Small paint and slurry makers pour each batch through a screen before filling, to catch lumps, skins and foreign matter. Doing this by hand is slow, and fine cloth blinds. They need a free-standing powered vibrating sieve with a single screen. One operator pours pails in at the top, and the clean product runs into a vessel at the side. Coarse matter is scarce and may be cleared by hand between batches.

The products are water-based, so there is no explosive atmosphere. The machine is splashed daily and wiped down. Surfaces that touch product must not rust or taint it. The machine stands on a flat concrete floor without anchors and is moved on a pallet. The site supplies 400 V, 50 Hz, three-phase power from a 16 A CEE socket.

| Need | Target or limit |
|---|---|
| Production | 150 a year |
| Screen area inside its rim | at least 0.2 m² |
| Batch on the screen | 15 kg |
| Largest particle passed | 0.5 mm |
| Screen acceleration under a full batch | at least 1.2 g |
| Strength of shaking | adjustable on site, from full to half or less |
| Pouring height | at most 1,200 mm |
| Inlet width | at least 200 mm |
| Receiving vessel | up to 450 mm tall |
| Floor taken by the stand | within 700 x 700 mm |
| Mass | at most 180 kg |
| Stability | no tipping or walking, including start and run-down |
| Screen change | without tools |
| Finger access to moving drive parts | ISO 13857 |
| Rotating bearings | at least 8,000 h |
| Electrical protection | IP54 or better |

# The design

## What the shaking has to do

I size the screen for 20 kg, a third above the stated batch. A 559 mm bore gives π/4 × 0.559² = 0.245 m². A bought 0.4 mm cloth on a coarse backing sets the cut.

A four-pole motor turns at about 1,400 rpm, or 146.6 rad/s. At that speed a circle of 1 mm radius gives 0.001 × 146.6² = 21.5 m/s², or 2.2 g. So the screen needs an orbit of about 2 mm across when empty, with enough left when loaded. The floor must feel little of it, because nothing is bolted down.

## What moves and what stands still

| Choice | Taken | Alternative, and why it loses |
|---|---|---|
| Motor | On the stand, driving through rubber | On the moving part: it saves the coupling and guard, but adds 10 kg to about 70 kg. The unbalance must grow by a seventh, and windings and cable are shaken |
| Support | Carrier hung on three equal rods | Coil springs below: tuned to 350 rpm they sink 9.81 / 36.7² = 7.3 mm under the carrier, so an off-centre batch tilts the screen |
| Screen fastening | Three hand levers | A bolted ring needs tools |
| Stand | Castings on tube columns | A welded frame: its seats for motor and rods, up to 300 mm apart in height, must be machined after welding, on one large piece |

The stand has three columns on a 290 mm radius. The carrier's three uprights stand between them, turned by 60°. The column tubes are 45 x 4 mm, and an M20 stud through each pair squeezes base, spider and top frame together. Faced tubes, equal in length within each tier, set the levels.

The rods are M12, with 390 mm between the centres of their rubber mounts. Gravity alone would swing the carrier at about 48 rpm. The rubber raises this to an estimated 210 rpm, still far below running speed. The machine does pass through this resonance at each start and stop. The uprights stand 12 mm from the top frame. The rods' largest estimated swing, 1.4°, moves the carrier 390 × sin 1.4° = 9.5 mm, which leaves 2.5 mm.

## Making an adjustable pull

A 180 mm flywheel carries two pairs of steel sector weights, one fixed and one movable. Each weight is 20 mm thick, spans 86° and lies between radii of 31.5 and 83.5 mm. Its unbalance is 7.85e-6 × 20 × (83.5³ − 31.5³)/3 × 2 sin 43° = 39 kg mm.

With the pairs 90° apart, four weights give 4 × 0.0393 × cos 45° = 0.111 kg m. The pull is 0.111 × 146.6² = 2,400 N. At 180° the pairs nearly cancel. I set them at 100°, which gives 0.10 kg m.

The carrier's centre of mass then circles at 0.10 / 70 = 1.4 mm radius. The weights lie below that centre, so the carrier also rocks, which takes some of this motion from the screen above. I estimate 2.0 mm across at the screen when empty and 1.4 mm under 20 kg.

Two 6205 bearings stand 90 mm apart. The upper one takes 2,400 × 53.5/90 = 1,430 N. With a 14 kN rating, its life is (14,000/1,430)³ × 10⁶ / 84,000 = about 11,000 h. The load turns with the spindle, so the outer rings are pressed in and the spindle slides into the inner ones. The upper bearing has 0.5 mm of float, so the two never preload each other.

## Driving across a moving gap

A 0.55 kW motor drives two steel hubs. Each has two pins, and the pairs are crossed at 90° in a rubber ring 20 mm thick. At the 9 N m starting torque each pin pushes with 9 / (2 × 0.041) = 110 N. With the pin bolts out, the ring and pins slide out sideways.

The guard hangs from the casing and moves with it. Its lower edge stays 5 mm above the spider's curb. The ring's edge lies 15.5 mm behind the guard's outer face.

## Sealing a stack that opens by hand

Pan rim, gasket, screen, gasket and deck flange lie on the carrier ring. Each gasket goes from 4 to 2.8 mm. At about 50 kPa, 27,000 mm² of gasket needs 1,350 N, or 450 N per lever. A knurled nut under each lever sets the squeeze and has 5 mm of take-up for settling. A bought drum ring with a toggle latch holds the lid.

The pan falls at 24° to a side spout that falls at 13°. The spout's lowest edge is 526 mm above the floor.

## Pieces and how 150 a year are made

| Pieces | Material | Process, and what it asks |
|---|---|---|
| Base, spider, top frame, lugs | Grey iron | Sand cast, seats milled: draft, fillets, raised pads with stock |
| Casing, cover | Aluminium A356, to keep the carrier light | Sand cast and bored: bearing seat and register machined true to each other |
| Uprights, carrier ring, feet | Steel S235 | Bar bent; angle rolled; plate laser cut; feet welded on |
| Sleeves | Steel S235 tube | Sawn and faced, each set to one length |
| Rods | Steel C45 | Bar, threaded at both ends |
| Spindle, flywheel, hubs | Steel C45 | Turned, keyways milled or broached; journals ground |
| Weights, bush plates, hatch | Steel S235 | Laser cut: plain outlines |
| Coupling guard | Steel DC01 sheet | Laser cut and formed: straight bend lines |
| Coupling pins | Free-cutting steel | Turned |
| Bushes; coupling ring | Natural rubber; nitrile | Moulded: room to bulge |
| Pan, lid, funnel | Stainless 304, 1.5 mm | Spun: rounded corners |
| Deck wall, spout, collar | Stainless 304, 1.5 mm | Laser cut, rolled, TIG welded |
| Deck flange, deck rim, mesh ring | Stainless 304 | Rolled, one seam |
| Clamp brackets | Steel S235 | Milled |
| Clamp stems, levers, springs | Stainless 304 | Turned; laser cut and bent; coiled |
| Gaskets | Closed-cell nitrile sponge | Die cut |

Bought parts are the motor, the starter plug with overload relay, bearings, keys, cloth, lid band and latch, nuts and fasteners.

## Building from the floor up

1. Studs and lower sleeves go on the base.
2. Motor, lower hub, rubber ring and spider are joined on the bench, then lowered on. The spider's 130 mm bore passes the 120 mm ring.
3. Bearings are pressed into casing and cover. The spindle with its loaded wheel goes in, then the cover and upper hub go on.
4. The casing is propped over the motor and the upper pins are bolted to their hub.
5. Uprights, lugs and rods follow, then upper sleeves, top frame and column nuts. The carrier is levelled and the guard fitted.
6. Carrier ring, brackets, pan, screen, deck, clamps and lid finish it.

## Check against the brief

| Target | Verdict |
|---|---|
| 150 a year | The processes suit it; hours and capacity are still to be worked out |
| Area 0.2 m² | Met: 0.245 m² |
| Batch 15 kg | Met for volume: 0.245 m² × 131 mm above the cloth holds 32 litres, and 20 kg fills at most 20. The life of the cloth and its glued rim under that load has to be tested |
| Particles 0.5 mm | Met: 0.4 mm cloth, a gasket on each side |
| 1.2 g loaded | To be tested: about 1.5 g estimated at 20 kg |
| Adjustable to half | Met: from full to nearly nothing |
| Height 1,200 mm | Met: 1,044 mm |
| Inlet 200 mm | Met: 232 mm at the mouth, above a 112 mm throat |
| Vessel 450 mm | Met: 526 mm below the spout |
| Floor 700 x 700 mm | Met: 630 x 604 mm |
| Mass 180 kg | Met: 150 kg |
| Stability | To be tested: weight resists 150 × 9.81 × 0.25 = 368 N m; run-down is estimated at up to 280 N m. Against walking, the swell's 70 × 22² × 0.0095 = 320 N needs a friction coefficient of 0.22; if the base slides on a wet floor, it needs rubber pads, which aren't in the model yet |
| Tool-free screen change | Met: one latch and three levers |
| ISO 13857 | Met by calculation: the 5 mm slot under the guard needs 10 mm to what turns. The estimated swell cuts the ring's 15.5 mm behind the guard's face to about 6 mm, but the ring also lies 11 mm above the guard's lower edge, which leaves √(6² + 11²) = 12.5 mm |
| Bearings 8,000 h | Met by calculation: 11,000 h at the strongest setting |
| IP54 | Met: the motor is IP55, and the starter plug is bought as IP54, because a common CEE plug is only IP44 |
| No rust or taint | Stainless 304 resists rust in water-based products. Taint from the sponge gaskets and the cloth's adhesive isn't shown: both need a soak test in the buyer's products |

Of these weak spots the first and fourth stay open; I accept the others:

- The bushes' stiffness and damping are estimates, and no stop limits the swell. The first machine must settle both before release; if it swells beyond 9.5 mm, stops must be added between uprights and top frame.
- The guard has only 5 mm of height over the curb, because a wider slot would admit a finger.
- The screen gaskets are squeezed 30%, the most I would allow.
- The clamp levers have no detent and rely on friction. If one creeps open in a shaking trial, it must get a detent.
- Changing the weights means lifting out the pan.
- The pan's middle is flat beside its opening and keeps a film to wipe.

design.py (build123d, millimetres) builds the pieces and their assembly, and ends with product, the parts list, where each made piece names the folder of its shop programs. Its other words: bodies: what moves as one, the first standing still; joins: how the copies of a body hold; joints: a tree, each at 0 in the pose drawn; after: joints that move first; holds_by: the pair that keeps a setting, or hand, or load; stops: copies that meet at the end of a range; loops: pins that close a linkage; couples: gears, screws, belts and cables; followers: pushed along until they touch; springs: their two ends; cables: drawn only; order: each copy with the way it comes from, and how far; show: about six seconds of the product at work; comes_out: pulls right out; bends: pressed aside as the other moves; in_place: wound, tied or threaded where it sits; carries: the load of its use; yearly: how many are made in a year; spec: the ratings, loads, sizes and flows of such a product; turn: leaves its place by turning. Part 1 of 2:

FILE: design.py
"""Stand-mounted gyratory sieve: a fixed stand with the motor, and a carrier that hangs in it on three rubber-bushed rods."""
from math import cos, radians, sin, tan

from build123d import *


UP = (Align.CENTER, Align.CENTER, Align.MIN)
DOWN = (Align.CENTER, Align.CENTER, Align.MAX)
COLUMN_ANGLES, ARM_ANGLES = (90, 210, 330), (30, 150, 270)

# Castings
draft, cast_wall, stock, seat_depth, pad_d = 2, 10, 2, 2, 50

# Stand
column_r, sleeve_d, sleeve_wall, sleeve_seat_d = 290, 45, 4, 45.5
stud_d, stud_hole, stud_z, stud_length, nut_seat_d = 20, 22, 7, 590, 44
base_side, base_corner, base_h, base_hole, base_edge = 250, 64, 58, 308, 18
base_seat_z, base_nut_z, base_boss_d = 62, 32, 64
spider_z, spider_h, spider_side, spider_corner, recess_d, recess_depth = 263, 38, 126, 31, 206, 10
frame_z, frame_h, frame_side, frame_corner, opening_side, opening_corner = 522, 40, 210, 31, 126, 22
spider_seat_z = spider_z + spider_h + seat_depth
lower_sleeve_l = spider_z + seat_depth - base_seat_z
upper_sleeve_l = frame_z + seat_depth - spider_seat_z

# Motor: IEC 80 B5
motor_z, flange_d, flange_t, spigot_d, motor_pcd, shaft_d, shaft_l = spider_z + seat_depth, 200, 10, 130, 165, 19, 40
motor_l, motor_neck, motor_core_d, fin_d, cowl_d, cowl_h = 246, 45, 140, 166, 176, 82
spigot_hole, motor_hole, motor_bolt_angle, plug_y = 130.1, 11, 45, 470
motor_bolt_z = spider_z + spider_h - recess_depth - seat_depth
curb_r, motor_seat_d = 82, 22  # the curb under the coupling's guard
gutter_angles, gutter_w, gutter_h, gutter_r, gutter_hole_r = (0, 270), 18, 12, 103, 93  # they drain the well over the motor, and the recess
earth_d, spider_earth_y, casing_earth_y, eyelet_t, eyelet_l, toothed_t = 6, 135, 95, 1, 16, 0.7  # a slack earth braid bridges the rubber, on toothed washers that bite through the paint

# Suspension
rod_r, rod_d, rod_z, rod_l, rod_thread = 165, 12, 101, 495, 110
bush_bore, bush_d, bush_flange, bush_spigot, bush_washer_t = 32, 42, 12, 10, 4  # 45 Shore A: the carrier rocks at about 550 rpm, too softly to lift the base as it runs down
bush_seat_d, bush_grip, bush_squeeze = 52, frame_h, 2
bush_sleeve_d, bush_sleeve_wall, bush_hole = 18, 2.5, 17.5  # the rubber grips it and the nuts tighten on it, so its length sets the squeeze
bush_sleeve_l = bush_grip + 2 * (bush_flange - bush_squeeze)
plate_w, plate_corner, plate_t, plate_pitch, m6_hole = 60, 8, 4, 44, 6.6
frame_top = frame_z + seat_depth + bush_grip
lug_z, lug_d, lug_w, lug_h, lug_bolt_zs = 134, 68, 76, 92, (162, 206)

# Carrier
upright_r, upright_w, upright_t, upright_z, upright_bend, upright_reach = 222, 60, 20, 130, 40, 335
arm_bolt_d, arm_bolt_hole, arm_bolt_zs = 12, 13.5, (398, 441, 484)
ring_z, ring_r, ring_h, ring_leg, ring_wall = 695, 298, 40, 20, 5
foot_t, foot_bolt_r, foot_bolt_y, m8_hole = 8, 319, 16, 9
ring_top = ring_z + ring_h

# Weight casing
casing_z, casing_rim_z, casing_top, arm_w = 378, 480, 505, 76
waist_low, waist_high, floor_t, bowl_r, bowl_top_r = 106, 136, 14, 88, 107
casing_wall, window_corner, arm_end_t = 14, 12, 24  # windows for the rods
register_d, register_play, register_h, cover_d, cover_t, cover_screw_r, cover_screws = 220, 0.2, 5, 264, 10, 121, 6
drain_r, drain_d, boss_d, cover_boss_h, plug_d = 62, 8, 68, 18, 24
hatch_r, hatch_angle, hatch_d, hatch_w, hatch_l, hatch_t, hatch_screw_y = 69, 330, 58, 66, 100, 3, 40  # over the weights' screws and scale

# Coupling guard: two halves that hang under the casing. A slot of up to 6 mm needs 10 mm to what turns (ISO 13857), and has 15
guard_r, guard_flat, guard_end_angle, guard_gap = 74, 16, 44, 5
guard_angle, guard_screw_r, guard_tab_r = 315, 95, 103

# Rotor
bearing_d, bearing_bore, bearing_w, bearing_shoulder_d = 52, 25, 15, 46  # 6205
journal_d, bearing_seat_d, end_float = 24.99, 51.97, 0.5  # the load runs round the outer rings, which are tight (P7, with clearance C4); the spindle slides into the inner ones (g6)
hub_d, hub_l, hub_flange_d, hub_flange_t, hub_screw_z, hub_reach = 44, 44, 104, 8, 24, 12
hub_nose_d, hub_nose_l = 32, 10  # it bears on the lower inner ring, which locates the spindle; the upper one floats on its journal
coupling_d, rubber_t, rubber_bore, rubber_hole, coupling_gap = 120, 20, 44, 13.7, 4  # 45 Shore A; it stretches 3% in the running orbit and 11% in the swell
pin_d, pin_r, pin_bolt_d, pin_angles = 14, 41, 8, (45, 225)  # with their bolts out, pins and ring slide out sideways between the hubs
wheel_d, wheel_bore, wheel_seat_d, wheel_hub_d, wheel_rim, web_t, wheel_step = 180, 28, 28.04, 62, 6, 10, 3.5
fixture_y, fixture_d = 23, 8  # two holes by which the wheel is screwed to the mill's table
collar_d, collar_h, socket_af, socket_depth = 32, 21, 10, 12
weight_t, weight_arc, weight_bolt_r, weight_hole, weight_play, lock_washer_t = 20, 86, 58, 11, 0.5, 2.5
head_seat_d, head_seat_depth = 18, 13
slot_from, slot_to, weight_set, weight_bolt_angles = 90, 180, 100, (-15, 15)  # as set, 0.1 kg m shakes the mesh 2 mm across
tick_step, tick_l, tick_w, tick_depth = 10, 8, 1, 0.3
hub_key, wheel_key = (6, 6, 28, 3.5, 2.8), (8, 7, 40, 4, 3.3)  # DIN 6885 A: width, height, length, depth in shaft and in hub
wheel_h = web_t + 2 * weight_t
weight_r = wheel_d / 2 - wheel_rim - weight_play
motor_key_z, lower_hub_z = motor_z + shaft_l - hub_key[2] / 2 - 2, motor_z + shaft_l + hub_reach
spindle_z = lower_hub_z + rubber_t + coupling_gap
lower_bearing_z = spindle_z + hub_l
wheel_z = lower_bearing_z + bearing_w + collar_h
upper_bearing_z = wheel_z + wheel_h + wheel_step + end_float

# Product path
sheet_t, deck_r, deck_top, deck_flange_w, deck_flange_t, rim_wire = 1.5, 281, 878, 20, 6, 8
gasket_t, gasket_fitted, mesh_ring_w, mesh_ring_t = 4, 2.8, 15, 6  # the screen has 3.5 mm of play in the pan's lip
mesh_opening, mesh_t, backing_pitch, backing_wire = 0.4, 2, 4, 1
pan_z, pan_flat_r, pan_mouth_r, pan_lip_r, pan_lip_h = 648, 76, 274, 299.5, 9
outlet = ((40, 12), (-108, 37))  # x and radius of both ends of the pan's outlet
spout_d, spout_z, spout_fall, spout_reach, collar_from, collar_w = 89, 679, 13, 486, 98, 32
lid_rise, lid_crown_r, inlet_d, lid_shoulder_r, lid_shoulder_h, lid_curl = 33, 74, 112, 276, 8, 60
funnel_foot_r, funnel_mouth_r, funnel_h, funnel_curl = 66, 116, 124, 3
lid_gasket_t, lid_gasket_fitted, lid_gasket_w = 4, 3, 7.5
band_slope, band_nose, band_t, band_gap, latch_angle, strap_h = 25, 5.5, 0.8, 2, 289, 15  # the band's legs wedge the lid's curl down toward the rim wire
bore_r = deck_r - sheet_t
stack_r = bore_r + mesh_ring_w
mesh_ring_z = ring_top + sheet_t + gasket_fitted
mesh_z = mesh_ring_z + mesh_ring_t
deck_flange_z = mesh_z + mesh_t + gasket_fitted
deck_z = deck_flange_z + deck_flange_t
rim_r, rim_z, lid_z = deck_r + rim_wire / 2, deck_top - rim_wire / 2, deck_top + lid_gasket_fitted
under_wire, over_curl = rim_z - rim_wire / 2 / cos(radians(band_slope)), lid_z - 2 * sheet_t + 3 * sheet_t / cos(radians(band_slope))
band_z = (under_wire + over_curl) / 2
band_apex = rim_r + (over_curl - band_z) / tan(radians(band_slope))
band_r = band_apex - band_nose / sin(radians(band_slope)) + band_nose + band_t
guard_z = spider_z + spider_h + guard_gap
guard_h = casing_z - guard_z - 2 * sheet_t

# Deck clamps
clamp_r, barrel_d, ear_t, ear_angle, ear_bolt_angle = 315, 28, 6, 7.6, 5.8
stem_d, stem_play, stem_thread_d, stem_tail, take_up = 12, 0.1, 10, 44, 5  # the thumb nut can draw the toe down by take_up as the gaskets settle
stem_collar_d, neck_d, pocket_z = 29, 20, 15  # the three collars centre the pan, and their cones lead the deck in
spring_d, spring_wire, spring_coils, spring_free, spring_l = 18, 2, 3, 24, 19  # it holds the open toe up at the deck's level, and brakes the stem
lever_t, lever_bend_r, handle_w, handle_angle = 5, 5, 20, -78
handle_root, handle_folds = 18, ((25, 18), (-38, 58))  # each fold: its angle, and the flat after it
toe = [(0, 8), (-27, 8), (-29, 0), (-31, -28), (-18, -28), (-4, 0)]  # its heel stops against the deck's wall
wing_x, wing_w, wing_l, wing_tip, wing_angle = -16.5, 21, 19, 5, 26  # its tip stands 9 mm up, over a deck that the first clamp has tipped

# Toggle latch: the lever's pivot, the loop's pivot and the loop's bar, from the gap in the band
latch_pivot, loop_pivot, loop_bar, loop_wire = (band_r + 6, 12), (band_r + 4, 34), (band_r + 3, -12), 2.5

# Thread: across flats, bolt head, nut, and the washer's bore, outside and thickness
HEX = {6: (10, 4, 5.2, (6.4, 12, 1.6)), 8: (13, 5.3, 6.8, (8.4, 16, 1.6)), 10: (16, 6.4, 8.4, (10.5, 20, 2)), 12: (18, 7.5, 10.8, (13, 24, 2.5)), 20: (30, 12.5, 18, (21, 37, 3))}


def polar(r, angle):
    return Vector(r * cos(radians(angle)), r * sin(radians(angle)))


def places(r, angles, z=0):
    return [Rot(0, 0, a) * Pos(r, 0, z) for a in angles]


def triangle(side, corner):
    """Three round corners about the columns, joined by arcs whose middles lie at side from the axis."""
    k = side - corner
    centre = polar((column_r**2 - k**2) / (2 * k - column_r), 90)
    column = polar(column_r, 330)
    touch = column + (column - centre).normalized() * (corner if centre.Y > 0 else -corner)
    other = Vector(-touch.X, touch.Y)
    edges = [Edge.make_three_point_arc(other, (0, -side), touch), Edge.make_three_point_arc(touch, polar(column_r + corner, 330), other.rotate(Axis.Z, 120))]
    return Face(Wire([e.rotate(Axis.Z, a) for a in (0, 120, 240) for e in edges]))


def star(reach, width, waist):
    """Three square arm ends, joined by hollow arcs."""
    a, b = Vector(reach, -width / 2), Vector(reach, width / 2)
    edges = [Edge.make_line(a, b), Edge.make_three_point_arc(b, polar(waist, 60), a.rotate(Axis.Z, 120))]
    return Face(Wire([e.rotate(Axis.Z, angle) for angle in ARM_ANGLES for e in edges]))


def edges_at(part, z):
    return [e for e in part.edges() if abs((e @ 0).Z - z) + abs((e @ 0.5).Z - z) < 1e-3]


def cast_pad(d, h):
    """A drafted pad that blends into the face under it."""
    with BuildPart() as part:
        with BuildSketch(Plane.XZ) as section:
            Polygon((0, -1), (d / 2 + 2, -1), (d / 2 + 2, 0), (d / 2, 0), (d / 2 - h * tan(radians(5)), h), (0, h), align=None)
            fillet([v for v in section.vertices() if (v.X, v.Y) == (d / 2, 0)], 2.1)
        revolve()
    return part.part


def hoop(inner_r, outer_r, h, arc=360):
    with BuildPart() as part:
        with BuildSketch(Plane.XZ), Locations((inner_r, 0)):
            Rectangle(outer_r - inner_r, h, align=Align.MIN)
        revolve(revolution_arc=arc)
    return part.part


def spun(inside):
    """A spun shell, one sheet thick outside the mandrel's profile."""
    with BuildPart() as part:
        with BuildSketch(Plane.XZ):
            with BuildLine():
                add(inside)
                offset(amount=sheet_t, side=Side.RIGHT)
            make_face()
        revolve()
    return part.part


# ---- Stand ----

def base_body():
    with BuildPart() as part:
        extrude(triangle(base_side, base_corner), base_h, dir=(0, 0, 1), taper=draft)
        fillet(edges_at(part, base_h), base_edge)
        Cone(base_hole / 2, base_hole / 2 + base_h * tan(radians(draft)), base_h, align=UP, mode=Mode.SUBTRACT)
        fillet(min(edges_at(part, base_h), key=lambda e: (e @ 0.5).length), base_edge / 2)
        with Locations(places(column_r, COLUMN_ANGLES, base_h)):
            add(cast_pad(pad_d, base_seat_z + seat_depth - base_h))
    return part.part


def base_hollow():
    deep = base_h - cast_wall
    with BuildPart() as part:
        extrude(triangle(base_side - cast_wall, base_corner - cast_wall), deep, dir=(0, 0, 1), taper=draft)
        Cone(base_hole / 2 + cast_wall, base_hole / 2 + cast_wall + deep * tan(radians(draft)), deep, align=UP, mode=Mode.SUBTRACT)
        with Locations(places(column_r, COLUMN_ANGLES, deep)):
            Cone(base_boss_d / 2 - 2, base_boss_d / 2, deep - base_nut_z + stock, align=DOWN, mode=Mode.SUBTRACT)
        fillet(edges_at(part, deep), 8)
    return part.part


def make_base():
    with BuildPart() as part:
        add(base_body())
        add(base_hollow(), mode=Mode.SUBTRACT)
        with Locations(places(column_r, COLUMN_ANGLES, base_seat_z + seat_depth)):
            CounterBoreHole(stud_hole / 2, sleeve_seat_d / 2, seat_depth)
        with Locations(places(column_r, COLUMN_ANGLES)):
            Cylinder(nut_seat_d / 2, base_nut_z, align=UP, mode=Mode.SUBTRACT)
    return part.part


def spider_body():
    with BuildPart() as part:
        extrude(triangle(spider_side, spider_corner), spider_h, dir=(0, 0, 1), taper=draft)
        with BuildSketch(Plane.XZ), Locations(((curb_r + recess_d / 2) / 2, spider_h)):
            Trapezoid(recess_d / 2 - curb_r, recess_depth, 80, rotation=180, align=(Align.CENTER, Align.MIN))
        revolve(mode=Mode.SUBTRACT)
        fillet(edges_at(part, spider_h), 2.5)
        fillet(edges_at(part, spider_h - recess_depth), 4)
        Cone(spigot_d / 2 - 4, spigot_d / 2 - 2.5, spider_h, align=UP, mode=Mode.SUBTRACT)
        with Locations(places(column_r, COLUMN_ANGLES, spider_h)):
            add(cast_pad(pad_d, 2 * seat_depth))
    return part.part


def spider_hollow():
    with BuildPart() as part:
        with BuildSketch() as pockets:
            add(triangle(spider_side - cast_wall, spider_corner - cast_wall))
            Circle(spider_side - 6, mode=Mode.SUBTRACT)
            with Locations(places(column_r, COLUMN_ANGLES)):
                Circle(spider_corner + 4, mode=Mode.SUBTRACT)
            fillet(pockets.vertices(), 8)
        extrude(amount=spider_h - cast_wall, taper=draft)
        fillet(edges_at(part, spider_h - cast_wall), 4)
    return part.part


def make_spider():
    with BuildPart() as part:
        add(spider_body())
        add(spider_hollow(), mode=Mode.SUBTRACT)
        with Locations(places(column_r, COLUMN_ANGLES, spider_h + 2 * seat_depth)):
            CounterBoreHole(stud_hole / 2, sleeve_seat_d / 2, seat_depth)
        with Locations(places(column_r, COLUMN_ANGLES)):
            Cylinder(sleeve_seat_d / 2, seat_depth, align=UP, mode=Mode.SUBTRACT)
        with Locations(Rot(180, 0, 0)):
            CounterBoreHole(spigot_hole / 2, flange_d / 2 + 1, seat_depth)  # seat of the IEC 80 B5 flange
        with Locations(places(motor_pcd / 2, range(motor_bolt_angle, 360, 90), spider_h)):
            CounterBoreHole(motor_hole / 2, motor_seat_d / 2, recess_depth + seat_depth)
        with BuildSketch(), Locations(places(gutter_r / 2, gutter_angles)):
            SlotCenterToCenter(gutter_r, gutter_w)
        extrude(amount=gutter_h, mode=Mode.SUBTRACT)
        with Locations(places(gutter_hole_r, gutter_angles)):
            Hole(drain_d / 2)
        with Locations((0, spider_earth_y)):
            Hole(earth_d / 2)
    return part.part


def guard_tab():
    """The flat end of a tab, from its root outward."""
    root = guard_r + 2 * sheet_t
    with BuildSketch() as tab:
        Rectangle(guard_tab_r - root, guard_flat, align=(Align.MIN, Align.CENTER))
        fillet(tab.vertices().group_by(Axis.X)[-1], 4)
        with Locations((guard_screw_r - root, 0)):
            Circle(m6_hole / 2, mode=Mode.SUBTRACT)
    return tab.face()


def make_coupling_guard():
    """One half: a rolled shell with two narrow flats, which end in tabs."""
    r, y = guard_r - guard_flat / 2, guard_flat / 2
    with BuildPart() as part:
        with BuildSketch():
            with BuildLine():
                CenterArc((y, -y), r, -guard_end_angle, guard_end_angle)
                Line((guard_r, -y), (guard_r, y))
                CenterArc((y, y), r, 0, 90)
                Line((y, guard_r), (-y, guard_r))
                CenterArc((-y, y), r, 90, guard_end_angle)
                offset(amount=sheet_t, side=Side.RIGHT)
            make_face()
        extrude(amount=guard_h, dir=(0, 0, 1))
        with Locations(places(guard_r + 2 * sheet_t, (0, 90), guard_h)):
            add(Pos(0, -y) * Rot(-90, 0, 0) * Rot(0, 0, 180) * hoop(sheet_t, 2 * sheet_t, guard_flat, 90))
            add(Pos(0, 0, sheet_t) * extrude(guard_tab(), sheet_t, dir=(0, 0, 1), mode=Mode.PRIVATE))
    return part.part


def frame_body():
    with BuildSketch(Plane.XY.offset(frame_h)) as opening:
        RegularPolygon(opening_side, 3, major_radius=False, rotation=90)
        fillet(opening.vertices(), opening_corner)
    with BuildPart() as part:
        extrude(triangle(frame_side, frame_corner), frame_h, dir=(0, 0, 1), taper=draft)
        extrude(opening.sketch, -frame_h, taper=draft, mode=Mode.SUBTRACT)
        fillet(edges_at(part, frame_h), 2.5)
        with Locations(places(column_r, COLUMN_ANGLES, frame_h)):
            add(cast_pad(pad_d, seat_depth + stock))
    return part.part


def frame_hollow():
    with BuildSketch() as pockets:
        add(triangle(frame_side - cast_wall, frame_corner - cast_wall))
        RegularPolygon(opening_side + cast_wall, 3, major_radius=False, rotation=90, mode=Mode.SUBTRACT)
        with Locations(places(rod_r, ARM_ANGLES)):
            Rectangle(frame_side, bush_seat_d + 2 * cast_wall, mode=Mode.SUBTRACT)
        with Locations(places(column_r, COLUMN_ANGLES)):
            Circle(frame_corner + 4 * cast_wall, mode=Mode.SUBTRACT)
        fillet(pockets.vertices(), 7)
    with BuildPart() as pocket:
        extrude(pockets.faces().sort_by(Axis.X)[-1], frame_h - cast_wall, taper=draft)
        fillet(edges_at(pocket, frame_h - cast_wall), 4)
        mirror(about=Plane.YZ)
    with BuildPart() as part, PolarLocations(0, 3):
        add(pocket.part)
    return part.part


def plate_seat():
    with BuildSketch() as seat:
        RectangleRounded(plate_w + 2, plate_w + 2, plate_corner + 1)
    return seat.face()


def plate_screws(z):
    return [p * screw for p in places(rod_r, ARM_ANGLES, z) for screw in GridLocations(plate_pitch, plate_pitch, 2, 2).local_locations]


def make_top_frame():
    with BuildPart() as part:
        add(frame_body())
        add(frame_hollow(), mode=Mode.SUBTRACT)
        split(bisect_by=Plane.XY.offset(frame_h + seat_depth), keep=Keep.BOTTOM)
        with Locations([p * Rot(180, 0, 0) for p in places(column_r, COLUMN_ANGLES)]):
            CounterBoreHole(stud_hole / 2, sleeve_seat_d / 2, seat_depth)
        with Locations([p * Rot(180, 0, 0) for p in places(rod_r, ARM_ANGLES)]):
            CounterBoreHole(bush_bore / 2, bush_seat_d / 2, seat_depth)
        with BuildSketch(Plane.XY.offset(frame_h + seat_depth - plate_t)), Locations(places(rod_r, ARM_ANGLES)):
            add(plate_seat())
        extrude(amount=plate_t, mode=Mode.SUBTRACT)
        with Locations(plate_screws(frame_h)):
            Hole(3, 20)
    return part.part


def make_lower_sleeve():
    return hoop(sleeve_d / 2 - sleeve_wall, sleeve_d / 2, lower_sleeve_l)


def make_upper_sleeve():
    return hoop(sleeve_d / 2 - sleeve_wall, sleeve_d / 2, upper_sleeve_l)


# ---- Suspension and carrier ----

def make_rod():
    """Threaded M12 at both ends."""
    with BuildPart() as part:
        Cylinder(rod_d / 2, rod_l, align=UP)
    return part.part


def make_bush():
    """Half of a rubber mount: a conical flange, and a spigot that enters the seat."""
    with BuildPart() as part:
        with BuildSketch(Plane.XZ):
            Polygon((bush_hole / 2, -bush_spigot), (bush_bore / 2 - 1, -bush_spigot), (bush_bore / 2, 0), (bush_d / 2, 0), (bush_d / 2 - 2, bush_flange), (bush_hole / 2, bush_flange), align=None)
        revolve()
    return part.part


def make_bush_sleeve():
    return hoop(bush_sleeve_d / 2 - bush_sleeve_wall, bush_sleeve_d / 2, bush_sleeve_l)


def make_bush_plate():
    """The smooth seat of the bush that carries the load."""
    with BuildPart() as part:
        with BuildSketch():
            RectangleRounded(plate_w, plate_w, plate_corner)
        extrude(amount=plate_t)
        Hole(bush_bore / 2)
        with GridLocations(plate_pitch, plate_pitch, 2, 2):
            Hole(m6_hole / 2)
    return part.part


def lug_casting():
    back = upright_r - rod_r + 3 * stock
    with BuildPart() as part:
        with BuildSketch(Plane.XY.offset(-stock)) as plan:
            Circle(lug_d / 2)
            with Locations((back - cast_wall, 0)):
                Rectangle(2 * cast_wall, lug_w)
            make_hull()
        extrude(amount=bush_grip + 2 * stock, taper=1)
        with BuildSketch(Plane.XY.offset(bush_grip + stock)), Locations((back - 16, 0)):
            RectangleRounded(26, lug_w - 12, 4)
        with BuildSketch(Plane.XY.offset(lug_h)), Locations((back - 15.5, 0)):
            RectangleRounded(23, lug_w - 14, 4)
        loft()
        fillet(part.faces().filter_by(Plane.XY).sort_by(Axis.Z)[1].inner_wires()[0].edges(), 2.1)
    return part.part


def make_lug():
    with BuildPart() as part:
        add(lug_casting())
        split(bisect_by=Plane.XY)
        split(bisect_by=Plane.YZ.offset(upright_r - rod_r), keep=Keep.BOTTOM)
        with Locations((0, 0, bush_grip + stock)):
            CounterBoreHole(bush_bore / 2, bush_seat_d / 2, stock)
        with Locations(Plane.YZ.offset(upright_r - rod_r)), Locations([(0, z - lug_z) for z in lug_bolt_zs]):
            Hole(arm_bolt_d / 2, 28)
    return part.part


def make_upright():
    """Flat bar, bent outward at the top into a pad; the origin is the lower end of its inner face."""
    top = ring_z - upright_z
    with BuildPart() as part:
        with BuildLine(Plane.XZ) as path:
            FilletPolyline((upright_t / 2, 0), (upright_t / 2, top - upright_t / 2), (upright_reach - upright_r, top - upright_t / 2), radius=upright_bend)
        with BuildSketch(), Locations((upright_t / 2, 0)):
            Rectangle(upright_t, upright_w)
        sweep(path=path.wire())
        with Locations(Plane.YZ.offset(upright_t)), Locations([(0, z - upright_z) for z in lug_bolt_zs + arm_bolt_zs]):
            Hole(arm_bolt_hole / 2)
        with Locations([(foot_bolt_r - upright_r, y, top) for y in (-foot_bolt_y, foot_bolt_y)]):
            Hole(m8_hole / 2, upright_t)
    return part.part

def casing_body():
    """A three-armed star that widens upward; its top dishes from the arms' ends down to the rim."""
    rim, height = casing_rim_z - casing_z + stock, casing_top - casing_z
    with BuildPart() as part:
        levels = ((0, -3, -4, waist_low - 2), (14, 2, 0, waist_low), (rim, 4, 8, waist_high), (height, 3, 6, waist_high - 1))
        loft([Pos(0, 0, z) * star(upright_r + longer, arm_w + wider, waist) for z, longer, wider, waist in levels], ruled=True)
        with Locations((0, 0, rim)):
            Cone(waist_high + 2, upright_r - 8, height - rim, align=UP, mode=Mode.SUBTRACT)
    return part.part


def casing_hollow():
    """The bowl round the bearing's boss, and a window through each arm."""
    rim, height, boss = casing_rim_z - casing_z + stock, casing_top - casing_z, lower_bearing_z + bearing_w - casing_z + stock
    with BuildPart() as part:
        with BuildSketch(Plane.XZ) as bowl:
            Polygon((0, boss), (boss_d / 2 + 2, boss), (boss_d / 2 + 4, floor_t), (bowl_r, floor_t), (bowl_top_r, rim), (bowl_top_r, height), (0, height), align=None)
            fillet([v for v in bowl.vertices() if abs(v.Y - floor_t) < 1e-3], 5)
        revolve()
        for angle in ARM_ANGLES:
            for z, near, inner_w, outer_w in ((0, bowl_r + casing_wall, 92, 54), (height, bowl_top_r + casing_wall + 5, 136, 72)):
                with BuildSketch(Plane.XY.offset(z).rotated((0, 0, angle))) as window:
                    far = upright_r - arm_end_t
                    Polygon((near, -inner_w / 2), (far, -outer_w / 2), (far, outer_w / 2), (near, inner_w / 2), align=None)
                    fillet(window.vertices(), window_corner)
            loft()
    return part.part


def make_casing():
    rim = casing_rim_z - casing_z
    with BuildPart() as part:
        add(casing_body())
        add(casing_hollow(), mode=Mode.SUBTRACT)
        with Locations((0, 0, rim)):
            Cylinder(cover_d / 2 + 2, 2 * stock, align=UP, mode=Mode.SUBTRACT)
            Cylinder(register_d / 2, register_h + 1, align=DOWN, mode=Mode.SUBTRACT)
            with PolarLocations(cover_screw_r, cover_screws):
                Hole(4, 24)
        with Locations((0, 0, lower_bearing_z + bearing_w - casing_z)):
            Cylinder(boss_d / 2 + 6, 2 * stock, align=UP, mode=Mode.SUBTRACT)
            CounterBoreHole(bearing_shoulder_d / 2, bearing_seat_d / 2, bearing_w)
            Cone(bearing_seat_d / 2, bearing_seat_d / 2 + 1, 1, align=DOWN, mode=Mode.SUBTRACT)
        with Locations(places(drain_r, ARM_ANGLES, floor_t)):
            Hole(drain_d / 2)
        with Locations((0, casing_earth_y)):
            Hole(earth_d / 2, 13)
        with PolarLocations(guard_screw_r, 4, guard_angle):
            Hole(3, 15)
        for angle in ARM_ANGLES:
            end = Plane(polar(upright_r, angle), polar(1, angle + 90), polar(1, angle))
            split(bisect_by=end, keep=Keep.BOTTOM)
            with Locations(end), Locations([(0, z - casing_z) for z in arm_bolt_zs]):
                Hole(arm_bolt_d / 2, arm_end_t + 5)
    return part.part


def cover_profile():
    """Radius and height of the cover's corners, above its seating face."""
    shoulder, top, seat_r, spigot_r = upper_bearing_z + bearing_w - casing_rim_z, cover_t + cover_boss_h, bearing_seat_d / 2, (register_d - register_play) / 2
    return [(0, shoulder + 4), (bearing_shoulder_d / 2, shoulder + 4), (bearing_shoulder_d / 2, shoulder), (seat_r, shoulder), (seat_r, 1 - register_h), (seat_r + 1, -register_h),
            (spigot_r, -register_h), (spigot_r, 0), (cover_d / 2, 0), (cover_d / 2, cover_t), (boss_d / 2, cover_t), (boss_d / 2, top), (0, top)]


def make_cover():
    with BuildPart() as part:
        with BuildSketch(Plane.XZ):
            Polygon(*cover_profile(), align=None)
        revolve()
        with PolarLocations(cover_screw_r, cover_screws):
            Hole(m8_hole / 2)
        Hole(plug_d / 2)  # to set the weights, a key in the spindle's socket turns their screws under the hatch, and holds them there
        with Locations(places(hatch_r, [hatch_angle])):
            Hole(hatch_d / 2)
            with Locations((0, -hatch_screw_y), (0, hatch_screw_y)):
                Hole(3)
    return part.part


def make_hatch():
    with BuildPart() as part:
        with BuildSketch():
            SlotOverall(hatch_l, hatch_w, rotation=90)
        extrude(amount=hatch_t)
        with Locations((0, -hatch_screw_y), (0, hatch_screw_y)):
            Hole(m6_hole / 2)
    return part.part


def make_carrier_ring():
    with BuildPart() as part:
        add(hoop(ring_r - ring_wall, ring_r, ring_h))
        with Locations((0, 0, ring_h - ring_wall)):
            add(hoop(ring_r - ring_leg, ring_r, ring_wall))
        with Locations([p * Rot(0, 90, 0) for p in places(ring_r, [a + s * ear_bolt_angle for a in COLUMN_ANGLES for s in (-1, 1)], ring_h / 2)]):
            Hole(m8_hole / 2, 2 * ring_wall)
    return part.part


def make_foot():
    with BuildPart() as part:
        with BuildSketch() as plan:
            Rectangle(upright_reach, upright_w, align=(Align.MIN, Align.CENTER))
            fillet(plan.vertices().group_by(Axis.X)[-1], 4)
            Circle(ring_r, mode=Mode.SUBTRACT)
            with Locations([(foot_bolt_r, y) for y in (-foot_bolt_y, foot_bolt_y)]):
                Circle(m8_hole / 2, mode=Mode.SUBTRACT)
        extrude(amount=foot_t)
    return part.part


# ---- Rotor ----

def key_shape(key, shaft, z):
    """A round-ended key as it lies in its shaft, on the +x side, with its middle at z."""
    width, height, length, deep, _ = key
    with BuildPart() as part:
        with BuildSketch(Plane.YZ.offset(shaft / 2 - deep)), Locations((0, z)):
            SlotOverall(length, width, rotation=90)
        extrude(amount=height)
    return part.part


def keyway(key, bore):
    return Solid.make_box(bore / 2 + key[4], key[0], 200, Plane((0, -key[0] / 2, -100)))


def spindle_steps():
    """Diameter and upper end of each step, from the coupling upward."""
    ends = ((shaft_d - 0.01, spindle_z + hub_l + 0.5), (journal_d, wheel_z - collar_h), (collar_d, wheel_z), (wheel_seat_d, upper_bearing_z - 1), (journal_d, upper_bearing_z + bearing_w + 1))
    return [(d, z - spindle_z) for d, z in ends]


def make_spindle():
    with BuildPart() as part:
        low = 0
        for d, high in spindle_steps():
            with Locations((0, 0, low)):
                Cylinder(d / 2, high - low, align=UP)
            low = high
        chamfer(edges_at(part, 0) + edges_at(part, high), 1)
        with Locations((0, 0, high)):
            Hole(socket_af / 2 + 0.1, socket_depth + 4)
        with BuildSketch(Plane.XY.offset(high)):
            RegularPolygon(socket_af / 2, 6, major_radius=False)
        extrude(amount=-socket_depth, mode=Mode.SUBTRACT)
        add([key_shape(hub_key, shaft_d, hub_l / 2), key_shape(wheel_key, wheel_bore, wheel_z + wheel_h / 2 - spindle_z)], mode=Mode.SUBTRACT)
    return part.part


def make_flywheel():
    with BuildPart() as part:
        Cylinder(wheel_d / 2, wheel_h, align=UP)
        chamfer(part.edges().filter_by(GeomType.CIRCLE), 1)
        Cylinder(collar_d / 2, wheel_h + wheel_step, align=UP)
        Hole(wheel_bore / 2)
        add(keyway(wheel_key, wheel_bore), mode=Mode.SUBTRACT)
        with Locations((0, 0, 0), (0, 0, weight_t + web_t)):
            add(hoop(wheel_hub_d / 2, wheel_d / 2 - wheel_rim, weight_t), mode=Mode.SUBTRACT)
        with BuildSketch():
            SlotArc(Edge.make_circle(weight_bolt_r, start_angle=slot_from + weight_bolt_angles[0], end_angle=slot_to + weight_bolt_angles[1]), weight_hole)
            with Locations(places(weight_bolt_r, weight_bolt_angles)):
                Circle(weight_hole / 2)
            with Locations((0, -fixture_y), (0, fixture_y)):
                Circle(fixture_d / 2)
        extrude(amount=wheel_h, mode=Mode.SUBTRACT)
        with BuildSketch(Plane.XY.offset(wheel_h)), Locations(places(weight_r, range(slot_from, slot_to + 1, tick_step))):  # the scale of the unbalance
            SlotCenterToCenter(tick_l, tick_w)
        extrude(amount=-tick_depth, mode=Mode.SUBTRACT)
    return part.part


def weight(hole):
    with BuildPart() as part:
        add(hoop(wheel_hub_d / 2 + weight_play, weight_r, weight_t, weight_arc), rotation=(0, 0, -weight_arc / 2))
        fillet(part.edges().filter_by(Axis.Z), 2)
        with Locations(places(weight_bolt_r, weight_bolt_angles)):
            Hole(hole / 2)
    return part.part


def make_upper_weight():
    with BuildPart() as part:
        add(weight(weight_hole))
        with Locations(places(weight_bolt_r, weight_bolt_angles, weight_t)):
            Hole(head_seat_d / 2, head_seat_depth)
        with BuildSketch(Plane.XY.offset(weight_t)), Locations((weight_r, 0)):  # the mark that is read against the scale
            SlotCenterToCenter(2 * tick_l, tick_w)
        extrude(amount=-tick_depth, mode=Mode.SUBTRACT)
    return part.part


def make_lower_weight():
    return weight(10)  # tapped M10


def make_coupling_hub():
    """The origin is the middle of the face that carries the pins."""
    with BuildPart() as part:
        Cylinder(hub_flange_d / 2, hub_flange_t, align=UP)
        Cylinder(hub_d / 2, hub_l - hub_nose_l, align=UP)
        Cylinder(hub_nose_d / 2, hub_l, align=UP)
        Hole(shaft_d / 2)  # IEC 80 shaft, 19 H7
        add(keyway(hub_key, shaft_d), mode=Mode.SUBTRACT)
        with Locations(places(pin_r, pin_angles)):
            Hole(m8_hole / 2)
        with Locations(Plane.YZ.offset(hub_d / 2)), Locations((0, hub_screw_z)):
            Hole(3, hub_d / 2)
    return part.part


def make_coupling_pin():
    with BuildPart() as part:
        Cylinder(pin_d / 2, rubber_t, align=UP)
        chamfer(part.edges().filter_by(GeomType.CIRCLE), 0.5)
        Hole(pin_bolt_d / 2)  # tapped M8
    return part.part


def make_coupling_ring():
    with BuildPart() as part:
        add(hoop(rubber_bore / 2, coupling_d / 2, rubber_t))
        with PolarLocations(pin_r, 4, pin_angles[0]):
            Hole(rubber_hole / 2)
    return part.part


# ---- Product path ----

def pan_profile():
    depth, lip = ring_top - pan_z, pan_lip_r - sheet_t
    with BuildLine() as inside:
        FilletPolyline((0, 0), (pan_flat_r, 0), (pan_mouth_r, depth), (lip, depth), (lip, depth + pan_lip_h - sheet_t), radius=2 * sheet_t)
    return inside.wire()


def outlet_shape():
    (x1, r1), (x2, r2) = outlet
    lean = (r2 - r1) / (x1 - x2)
    a, b = (Vector(x + r * lean, r * (1 - lean**2) ** 0.5) for x, r in outlet)
    with BuildSketch() as shape:
        with BuildLine():
            ThreePointArc((a.X, -a.Y), (x1 + r1, 0), a)
            Line(a, b)
            ThreePointArc(b, (x2 - r2, 0), (b.X, -b.Y))
            Line((b.X, -b.Y), (a.X, -a.Y))
        make_face()
    return shape.face()


def make_pan():
    with BuildPart() as part:
        add(spun(pan_profile()))
        extrude(outlet_shape(), ring_top - pan_z, both=True, mode=Mode.SUBTRACT)
    return part.part


spout_place = Pos(0, 0, spout_z) * Rot(0, -90 - spout_fall, 0) * Pos(0, 0, spout_reach) * Rot(0, 180, 0)


def make_spout():
    """A tube from its mouth at z = 0, notched square to its wall to lie against the pan's underside."""
    pan = Face(Wire.make_polygon([(0, 0, pan_z), (pan_flat_r, 0, pan_z), (pan_mouth_r, 0, ring_top), (0, 0, ring_top)]))
    cone = spout_place.inverse() * Solid.revolve(pan, 360, Axis.Z).rotate(Axis.Z, 90)
    walls = []
    for r, way in ((spout_d / 2, -1), (spout_d / 2 - sheet_t, 1)):
        skin = Solid.make_cylinder(r, spout_reach + pan_flat_r).rotate(Axis.Z, 180).faces().filter_by(GeomType.CYLINDER)[0]
        walls.append(Solid.thicken(max((skin - cone).faces(), key=lambda f: f.area), way * sheet_t))
    with BuildPart() as part:
        add(walls[0])
        add(walls[1], mode=Mode.INTERSECT)
    return part.part


def make_spout_collar():
    return hoop(spout_d / 2, spout_d / 2 + sheet_t, collar_w)


def make_mesh_gasket():
    return hoop(bore_r, stack_r, gasket_t)


def make_mesh_ring():
    return hoop(bore_r, stack_r, mesh_ring_t)


def make_deck_flange():
    return hoop(bore_r, bore_r + deck_flange_w, deck_flange_t)


def make_deck_wall():
    return hoop(bore_r, deck_r, deck_top - deck_z)


def make_deck_rim():
    with BuildPart() as part:
        Torus(rim_r, rim_wire / 2)
    return part.part


def make_lid_gasket():
    return hoop(bore_r, bore_r + lid_gasket_w, lid_gasket_t)


def lid_profile():
    """Upside down, as it lies on the mandrel: crown, dome, shoulder, rim and curl."""
    with BuildLine() as inside:
        crown = Line((inlet_d / 2, 0), (lid_crown_r, 0))
        dome = TangentArc(crown @ 1, (lid_shoulder_r, lid_rise - lid_shoulder_h), tangent=(1, 0))
        rim = FilletPolyline(dome @ 1, (lid_shoulder_r, lid_rise), (rim_r, lid_rise), radius=3 * sheet_t)
        JernArc(rim @ 1, (1, 0), 2 * sheet_t, lid_curl)
    return inside.wire().fillet_2d(2 * sheet_t, [inside.vertices().sort_by_distance(dome @ 1)[0]])


def make_lid():
    return spun(lid_profile())


def funnel_profile():
    with BuildLine() as inside:
        cone = FilletPolyline((inlet_d / 2, 0), (funnel_foot_r, 0), (funnel_mouth_r, funnel_h), radius=2 * sheet_t)
        JernArc(cone @ 1, cone % 1, funnel_curl + sheet_t, -260)
    return inside.wire()


def make_funnel():
    return spun(funnel_profile())


# ---- Deck clamps ----

def bracket_plan():
    with BuildSketch() as plan:
        with Locations((-clamp_r, 0)):
            Circle(ring_r + ear_t)
            Polygon((0, 0), polar(2 * ring_r, -ear_angle), polar(2 * ring_r, ear_angle), align=None, mode=Mode.INTERSECT)
        Circle(barrel_d / 2)
        Rectangle(barrel_d, barrel_d, align=(Align.MAX, Align.CENTER))
        with Locations((-clamp_r, 0)):
            Circle(ring_r, mode=Mode.SUBTRACT)
        fillet([v for v in plan.vertices() if v.X < -1 and abs(v.Y) < barrel_d / 2 + 1], 8.5)
    return plan.face()


def make_clamp_bracket():
    with BuildPart() as part:
        extrude(bracket_plan(), ring_h, dir=(0, 0, 1))
        with Locations((0, 0, ring_h)):
            CounterBoreHole(stem_d / 2, neck_d / 2, ring_h - pocket_z)
        with Locations([Pos(-clamp_r, 0) * p * Rot(0, 90, 0) for p in places(ring_r + ear_t, (-ear_bolt_angle, ear_bolt_angle), ring_h / 2)]):
            Hole(m8_hole / 2, 2 * ear_t)
    return part.part


def stem_steps():
    """Diameter and upper end of each step, from the threaded tail upward; z = 0 is the bracket's underside."""
    return [(stem_thread_d, take_up + 3), (stem_d - stem_play, pocket_z + spring_l), (neck_d - stem_play, ring_h + take_up), (stem_collar_d, deck_z - ring_z),
            (stem_d - stem_play, deck_z - ring_z + lever_t)]


def make_clamp_stem():
    with BuildPart() as part:
        low = -stem_tail
        for d, high in stem_steps():
            with Locations((0, 0, low)):
                Cylinder(d / 2, high - low, align=UP)
            low = high
        chamfer(edges_at(part, -stem_tail), 1)
        chamfer(max(edges_at(part, deck_z - ring_z), key=lambda e: e.length), (stem_collar_d - handle_w) / 2)
    return part.part


def make_clamp_spring():
    return hoop(spring_d / 2 - spring_wire, spring_d / 2, spring_l)


def fold(root, width, angle):
    """The lever's bend about the y axis of root, and the plane of the flat that follows it."""
    axis = Axis(root.from_local_coords((0, 0, lever_bend_r + lever_t if angle > 0 else -lever_bend_r)), -root.y_dir if angle > 0 else root.y_dir)
    edge = Face(Wire.make_polygon([root.from_local_coords((0, y, z)) for y, z in ((-width / 2, 0), (width / 2, 0), (width / 2, lever_t), (-width / 2, lever_t))]))
    turn = lambda p: Vertex(root.from_local_coords(p)).rotate(axis, abs(angle)).center()
    origin = turn((0, 0, 0))
    return Solid.revolve(edge, abs(angle), axis), Plane(origin, turn((1, 0, 0)) - origin, turn((0, 0, 1)) - origin)


def lever_flats():
    """The hub with its toe, the lead-in wing, and the handle's tip, each from its own root."""
    with BuildSketch() as hub:
        Polygon(*toe, align=None)
        fillet([v for v in hub.vertices() if v.X < wing_x and v.Y <= 0], 5)
        Circle(handle_w / 2)
        with Locations(Rot(0, 0, handle_angle)):
            Rectangle(handle_root, handle_w, align=(Align.MIN, Align.CENTER))
    with BuildSketch() as wing:
        Polygon((0, -wing_w / 2), (wing_l, -wing_w / 2), (wing_l, wing_tip - wing_w / 2), (0, wing_w / 2), align=None)
        fillet(wing.vertices().group_by(Axis.X)[-1], 2)
    with BuildSketch() as tip:
        Rectangle(handle_folds[-1][1], handle_w, align=(Align.MIN, Align.CENTER))
        fillet(tip.vertices().group_by(Axis.X)[-1], handle_w / 2 - 1)
    return hub.face(), wing.face(), tip.face()


def make_clamp_lever():
    """Drawn shut: the toe points at the deck, along -x."""
    hub, wing, tip = lever_flats()
    (rise, ramp), (fall, _) = handle_folds
    wing_bend, wing_plane = fold(Plane((wing_x, toe[0][1], 0), (0, 1, 0), (0, 0, 1)), wing_w, wing_angle)
    first_bend, ramp_plane = fold(Plane(polar(handle_root, handle_angle), polar(1, handle_angle), (0, 0, 1)), handle_w, rise)
    second_bend, tip_plane = fold(Plane(ramp_plane.from_local_coords((ramp, 0, 0)), ramp_plane.x_dir, ramp_plane.z_dir), handle_w, fall)
    with BuildPart() as part:
        extrude(hub, lever_t, dir=(0, 0, 1))
        add([wing_bend, first_bend, second_bend])
        with Locations(ramp_plane):
            Box(ramp, handle_w, lever_t, align=(Align.MIN, Align.CENTER, Align.MIN))
        for flat, plane in ((wing, wing_plane), (tip, tip_plane)):
            extrude(plane * flat, lever_t, dir=plane.z_dir)
        Hole(stem_d / 2)
    return part.part


# ---- Bought parts ----

def hexagon(across, h):
    with BuildPart() as part:
        Cylinder(across * 0.58, h, align=UP)
        chamfer(part.edges().filter_by(GeomType.CIRCLE), across * 0.07)
        with BuildSketch():
            RegularPolygon(across / 2, 6, major_radius=False)
        extrude(amount=h, mode=Mode.INTERSECT)
    return part.part


def bolt(d, length):
    return hexagon(*HEX[d][:2]) + Cylinder(d / 2, length, align=DOWN)


def nut(d):
    return hexagon(HEX[d][0], HEX[d][2]) - Cylinder(d / 2, 50)


def nylon_nut(d):
    return nut(d) + hoop(d / 2, 0.44 * HEX[d][0], HEX[d][2] + 0.3 * d)


def washer(bore, outside, t):
    return hoop(bore / 2, outside / 2, t)


def socket_screw(d, length, head_d, head_h, key):
    return Cylinder(head_d / 2, head_h, align=UP) + Cylinder(d / 2, length, align=DOWN) - Pos(0, 0, head_h - d / 2 + 1) * extrude(RegularPolygon(key / 2, 6, major_radius=False), d)


def make_earth_eyelet():
    with BuildPart() as part:
        Cylinder(5.5, eyelet_t, align=UP)
        Box(5.6, eyelet_l, eyelet_t, align=(Align.CENTER, Align.MIN, Align.MIN))
        with Locations(Plane.XZ.offset(-eyelet_l)), Locations((0, 2.8)):
            Cylinder(2.7, 6, align=UP)
        Hole(3.25)
    return part.part


def make_thumb_nut():
    with BuildPart() as part:
        Cylinder(18, 8, align=UP)
        chamfer(part.edges().filter_by(GeomType.CIRCLE), 1.5)
        Cylinder(10, 23, align=UP)
        Hole(stem_thread_d / 2)
    return part.part


def make_motor():
    """The origin is the middle of the flange's face."""
    with BuildPart() as part:
        Cylinder(flange_d / 2, flange_t, align=DOWN)
        with PolarLocations(motor_pcd / 2, 4, motor_bolt_angle):
            Hole(6)
        Cylinder(spigot_d / 2 - 0.01, 3.5, align=UP)
        Cylinder(motor_core_d / 2 - 10, motor_neck, align=DOWN)
        with BuildSketch(Plane.XY.offset(-motor_neck)):
            Circle(motor_core_d / 2)
            with PolarLocations(fin_d / 2 - 10, 40):
                Rectangle(20, 3.5)
        extrude(amount=motor_neck + cowl_h - 10 - motor_l)
        with BuildSketch(Plane.XZ.offset(-motor_core_d / 2 + 15)), Locations((0, -92)):  # terminal box
            RectangleRounded(90, 90, 8)
        extrude(amount=-75)
        with Locations(Plane.XZ.offset(-motor_core_d / 2 - 60)), Locations((0, -110)):
            Cylinder(12, 24, align=DOWN)  # cable gland
        Hole(shaft_d / 2 + 0.05, 60)
    return part.part


def make_motor_cowl():
    with BuildPart() as part:
        Cylinder(cowl_d / 2, cowl_h, align=UP)
        fillet(edges_at(part, 0), 26)
        offset(amount=(fin_d - cowl_d) / 2 + 0.05, openings=part.faces().sort_by(Axis.Z)[-1])
        with PolarLocations(40, 16):
            Box(32, 6, 20, mode=Mode.SUBTRACT)
    return part.part


def make_motor_shaft():
    return Pos(0, 0, -60) * Cylinder(shaft_d / 2, shaft_l + 60, align=UP) - key_shape(hub_key, shaft_d, motor_key_z - motor_z)


def make_starter_plug():
    with BuildPart() as part:
        Box(84, 130, 80, align=UP)
        fillet(part.edges(), 10)
        with Locations((0, 0, 80)):
            Cylinder(20, 4, align=UP)
            Box(8, 38, 18, align=UP)
        with Locations(Plane.XZ.offset(-65)), Locations((0, 40)):
            Cylinder(28, 38, align=DOWN)
    return part.part


def make_mesh():
    """Fine cloth on a coarse backing, stretched to 2 N/mm while the adhesive that fills their rim cures on the ring."""
    # Only the backing's wires are drawn, warp lying on weft
    count, layer = int(bore_r / backing_pitch), mesh_t / 2 - 0.1
    gaps = [Pos(x, 0) * Wire.make_rect(backing_pitch - backing_wire, 2 * (bore_r**2 - (abs(x) + backing_pitch / 2) ** 2) ** 0.5)
            for x in range(-count * backing_pitch, count * backing_pitch + 1, backing_pitch)]
    wires = Solid.extrude(Face(Wire.make_circle(stack_r), gaps), (0, 0, layer))
    return wires + [Pos(0, 0, layer) * hoop(bore_r + 1, stack_r, mesh_t - 2 * layer), Pos(0, 0, mesh_t - layer) * Rot(0, 0, 90) * wires]

def make_lid_band():
    """The clamp ring of a 560 mm drum: a V with a round nose."""
    tip = deck_r + sheet_t
    mouth = (band_apex - tip) * tan(radians(band_slope))
    with BuildPart() as part:
        with BuildSketch(Plane.XZ.rotated((0, 0, band_gap / 2))):
            with BuildLine():
                FilletPolyline((tip, -mouth), (band_apex, 0), (tip, mouth), radius=band_nose)
                offset(amount=band_t, side=Side.RIGHT)
            make_face()
        revolve(revolution_arc=360 - band_gap)
    return part.part


def latch_strap(start, arc):
    return Rot(0, 0, start) * Pos(0, 0, -strap_h / 2) * hoop(band_r, band_r + sheet_t, strap_h, arc)


def make_latch_base():
    with BuildPart() as part:
        add(latch_strap(band_gap / 2, 13))
        with Locations(latch_pivot):
            Box(5.5, 6, 12, align=(Align.MAX, Align.CENTER, Align.CENTER))
            Cylinder(3, 12)
            Cylinder(1.5, 16)
    return part.part


def make_latch_lever():
    with BuildPart() as part:
        with BuildSketch():
            for at, r in ((latch_pivot, 4.5), (loop_pivot, 5), (polar(band_r + 4, 10.5), 3)):
                with Locations(at):
                    Circle(r)
            make_hull()
            Circle(band_r + sheet_t, mode=Mode.SUBTRACT)
        extrude(amount=8, both=True)
        with Locations(latch_pivot):
            Box(20, 16, 12.4, mode=Mode.SUBTRACT)
            Hole(1.55)
        with Locations(loop_pivot):
            Hole(loop_wire / 2 + 0.05)
    return part.part


def make_latch_loop():
    span = Vector(loop_pivot) - Vector(loop_bar)
    with BuildPart() as part:
        with BuildSketch(Plane(Vector(loop_bar) + span / 2, span, span.cross(Vector(0, 0, 1))), mode=Mode.PRIVATE) as path:
            RectangleRounded(span.length, 24, 3.5)
        wire = path.sketch.wire()
        with BuildSketch(Plane(wire @ 0, z_dir=wire % 0)):
            Circle(loop_wire / 2)
        sweep(path=wire)
    return part.part


def make_latch_catch():
    x, y = loop_bar[0], loop_bar[1] + loop_wire / 2
    with BuildPart() as part:
        add(latch_strap(-band_gap / 2 - 8, 8))
        with BuildSketch():
            Polygon((x - 2.5, y), (x + 2, y), (x + 3.5, y - 2.5), (x + 5, y - 1.5), (x + 3, y + 3), (x - 2.5, y + 4), align=None)
        extrude(amount=6, both=True)
    return part.part


if __name__ == "__main__":
    flip, outward = Rot(180, 0, 0), Rot(0, 90, 0)
    columns, clamps = places(column_r, COLUMN_ANGLES), places(clamp_r, COLUMN_ANGLES, ring_z)
    rods, arms = places(rod_r, ARM_ANGLES), places(0, ARM_ANGLES)
    column_ends = [p * end for end in (Pos(0, 0, base_nut_z) * flip, Pos(0, 0, frame_top)) for p in columns]
    seats = [p * end for end in (Pos(0, 0, lug_z) * flip, Pos(0, 0, lug_z + bush_grip), Pos(0, 0, frame_top - bush_grip) * flip, Pos(0, 0, frame_top)) for p in rods]
    on_washer = Pos(0, 0, bush_flange - bush_squeeze + bush_washer_t)
    motor_bolts = places(motor_pcd / 2, range(motor_bolt_angle, 360, 90))
    foot_bolts = [p * Pos(foot_bolt_r, y, ring_z) for p in arms for y in (-foot_bolt_y, foot_bolt_y)]
    ear_bolts = [p * outward for p in places(ring_r, [a + s * ear_bolt_angle for a in COLUMN_ANGLES for s in (-1, 1)], ring_z + ring_h / 2)]
    hubs = [Pos(0, 0, lower_hub_z) * flip, Pos(0, 0, spindle_z)]
    pins = [h * p for h in hubs for p in places(pin_r, pin_angles)]
    weights = places(0, (0, weight_set), wheel_z)
    bearings = [Pos(0, 0, lower_bearing_z), Pos(0, 0, upper_bearing_z)]
    weight_screws = [w * p for w in weights for p in places(weight_bolt_r, weight_bolt_angles, wheel_h - head_seat_depth)]
    earths = [Pos(0, spider_earth_y, spider_z + spider_h), Pos(0, casing_earth_y, casing_z) * Rot(0, 180, 0)]
    hatch = Rot(0, 0, hatch_angle) * Pos(hatch_r, 0, casing_rim_z + cover_t)
    latch = Rot(0, 0, latch_angle) * Pos(0, 0, band_z)
    lid_top = lid_z + lid_rise + sheet_t

    def each(spots, piece, at=Location()):
        return [spot * at * piece for spot in spots]

    assembly = Compound(children=[
        make_base(),  # Base-1
        *each(columns, Cylinder(stud_d / 2, stud_length, align=DOWN), Pos(0, 0, stud_z + stud_length)),  # Column stud
        *each(column_ends, washer(*HEX[20][3])),  # Column washer
        *each(column_ends, nut(20), Pos(0, 0, HEX[20][3][2])),  # Column nut
        *each(columns, make_lower_sleeve(), Pos(0, 0, base_seat_z)),  # Lower sleeve
        Pos(0, 0, spider_z) * make_spider(),  # Spider-1
        *each(columns, make_upper_sleeve(), Pos(0, 0, spider_seat_z)),  # Upper sleeve
        Pos(0, 0, frame_z) * make_top_frame(),  # Top frame-1
        Pos(0, 0, motor_z) * make_motor(),  # Motor-1
        Pos(0, 0, motor_z) * make_motor_shaft(),  # Motor shaft-1
        Pos(0, 0, motor_z - motor_l) * make_motor_cowl(),  # Motor cowl-1
        *each(places(0, (guard_angle, guard_angle + 180), guard_z), make_coupling_guard()),  # Coupling guard
        *each(places(guard_screw_r, range(guard_angle, guard_angle + 360, 90), casing_z - sheet_t), bolt(6, 12), flip),  # Guard screw
        *each([p * end for end in (Pos(0, 0, motor_bolt_z), Pos(0, 0, motor_z - flange_t) * flip) for p in motor_bolts], washer(*HEX[10][3])),  # Motor washer
        *each(motor_bolts, socket_screw(10, 55, 16, 10, 8), Pos(0, 0, motor_bolt_z + HEX[10][3][2])),  # Motor bolt
        *each(motor_bolts, nylon_nut(10), Pos(0, 0, motor_z - flange_t - HEX[10][3][2]) * flip),  # Motor nut
        Pos(0, plug_y, 0) * make_starter_plug(),  # Starter plug-1
        *each(earths, washer(6.4, 11, toothed_t)),  # Earth washer
        *each(earths, make_earth_eyelet(), Pos(0, 0, toothed_t)),  # Earth eyelet
        *each(earths, bolt(earth_d, 10), Pos(0, 0, toothed_t + eyelet_t)),  # Earth screw
        *each([Pos(0, 0, motor_key_z), Pos(0, 0, spindle_z + hub_l / 2)], key_shape(hub_key, shaft_d, 0)),  # Hub key
        *each(hubs, make_coupling_hub()),  # Coupling hub
        *each(hubs, Cylinder(3, 10, align=DOWN), Pos(hub_d / 2, 0, hub_screw_z) * outward),  # Hub screw
        *each(pins, make_coupling_pin(), Pos(0, 0, -rubber_t)),  # Coupling pin
        *each(pins, bolt(pin_bolt_d, 20), Pos(0, 0, hub_flange_t)),  # Pin bolt
        Pos(0, 0, lower_hub_z) * make_coupling_ring(),  # Coupling ring-1
        Pos(0, 0, casing_z) * make_casing(),  # Casing-1
        Pos(0, 0, spindle_z) * make_spindle(),  # Spindle-1
        *each(bearings, hoop(bearing_bore / 2, 16.8, bearing_w)),  # Bearing inner ring
        *each(bearings, hoop(16.85, bearing_d / 2, bearing_w)),  # Bearing outer ring
        Pos(0, 0, wheel_z) * key_shape(wheel_key, wheel_bore, wheel_h / 2),  # Wheel key-1
        Pos(0, 0, wheel_z) * make_flywheel(),  # Flywheel-1
        *each(weights, make_lower_weight()),  # Lower weight
        *each(weights, make_upper_weight(), Pos(0, 0, weight_t + web_t)),  # Upper weight
        *each(weight_screws, washer(10.7, 16.6, lock_washer_t)),  # Weight washer
        *each(weight_screws, socket_screw(10, 40, 16, 10, 8), Pos(0, 0, lock_washer_t)),  # Weight screw
        Pos(0, 0, casing_rim_z) * make_cover(),  # Cover-1
        *each(places(cover_screw_r, range(0, 360, 360 // cover_screws), casing_rim_z + cover_t), bolt(8, 25)),  # Cover screw
        Pos(0, 0, casing_rim_z + cover_t + cover_boss_h) * socket_screw(plug_d, 14, 29, 4, 12),  # Cover plug-1
        hatch * make_hatch(),  # Hatch-1
        *each([hatch * Pos(0, y, hatch_t) for y in (-hatch_screw_y, hatch_screw_y)], bolt(6, 16)),  # Hatch screw
        *each(arms, make_upright(), Pos(upright_r, 0, upright_z)),  # Upright
        *each([p * Pos(upright_r + upright_t, 0, z) * outward for p in arms for z in arm_bolt_zs], bolt(arm_bolt_d, 40)),  # Arm bolt
        *each(rods, make_lug(), Pos(0, 0, lug_z)),  # Lug
        *each([p * Pos(upright_r + upright_t, 0, z) * outward for p in arms for z in lug_bolt_zs], bolt(arm_bolt_d, 40)),  # Lug bolt
        *each(rods, make_rod(), Pos(0, 0, rod_z)),  # Rod
        *each(rods, make_bush_plate(), Pos(0, 0, frame_top - plate_t)),  # Bush plate
        *each(plate_screws(frame_top), bolt(6, 16)),  # Plate screw
        *each(seats, make_bush()),  # Bush
        *each(seats[3:6] + seats[9:], make_bush_sleeve(), Pos(0, 0, bush_flange - bush_squeeze - bush_sleeve_l)),  # Bush sleeve
        *each(seats, washer(13.5, 44, bush_washer_t), Pos(0, 0, bush_flange - bush_squeeze)),  # Bush washer
        *each(seats[:3] + seats[9:], nylon_nut(rod_d), on_washer),  # Hanger nut
        *each(seats[3:9], nut(rod_d), on_washer),  # Levelling nut
        *each(seats[3:9], hexagon(HEX[rod_d][0], 6) - Cylinder(rod_d / 2, 20), on_washer * Pos(0, 0, HEX[rod_d][2])),  # Jam nut
        Pos(0, 0, ring_z) * make_carrier_ring(),  # Carrier ring-1
        *each(arms, make_foot(), Pos(0, 0, ring_z)),  # Foot
        *each(foot_bolts, bolt(8, 40), Pos(0, 0, foot_t)),  # Foot bolt
        *each(foot_bolts, nylon_nut(8), Pos(0, 0, -upright_t) * flip),  # Foot nut
        *each(clamps, make_clamp_bracket()),  # Clamp bracket
        *each(ear_bolts, bolt(8, 25), Pos(0, 0, ear_t)),  # Bracket bolt
        *each(ear_bolts, nylon_nut(8), Pos(0, 0, -ring_wall - 0.08) * flip),  # Bracket nut
        *each(clamps, make_clamp_spring(), Pos(0, 0, pocket_z)),  # Clamp spring
        *each(clamps, make_clamp_stem()),  # Clamp stem
        *each(clamps, make_clamp_lever(), Pos(0, 0, deck_z - ring_z)),  # Clamp lever
        *each(clamps, make_thumb_nut(), flip),  # Thumb nut
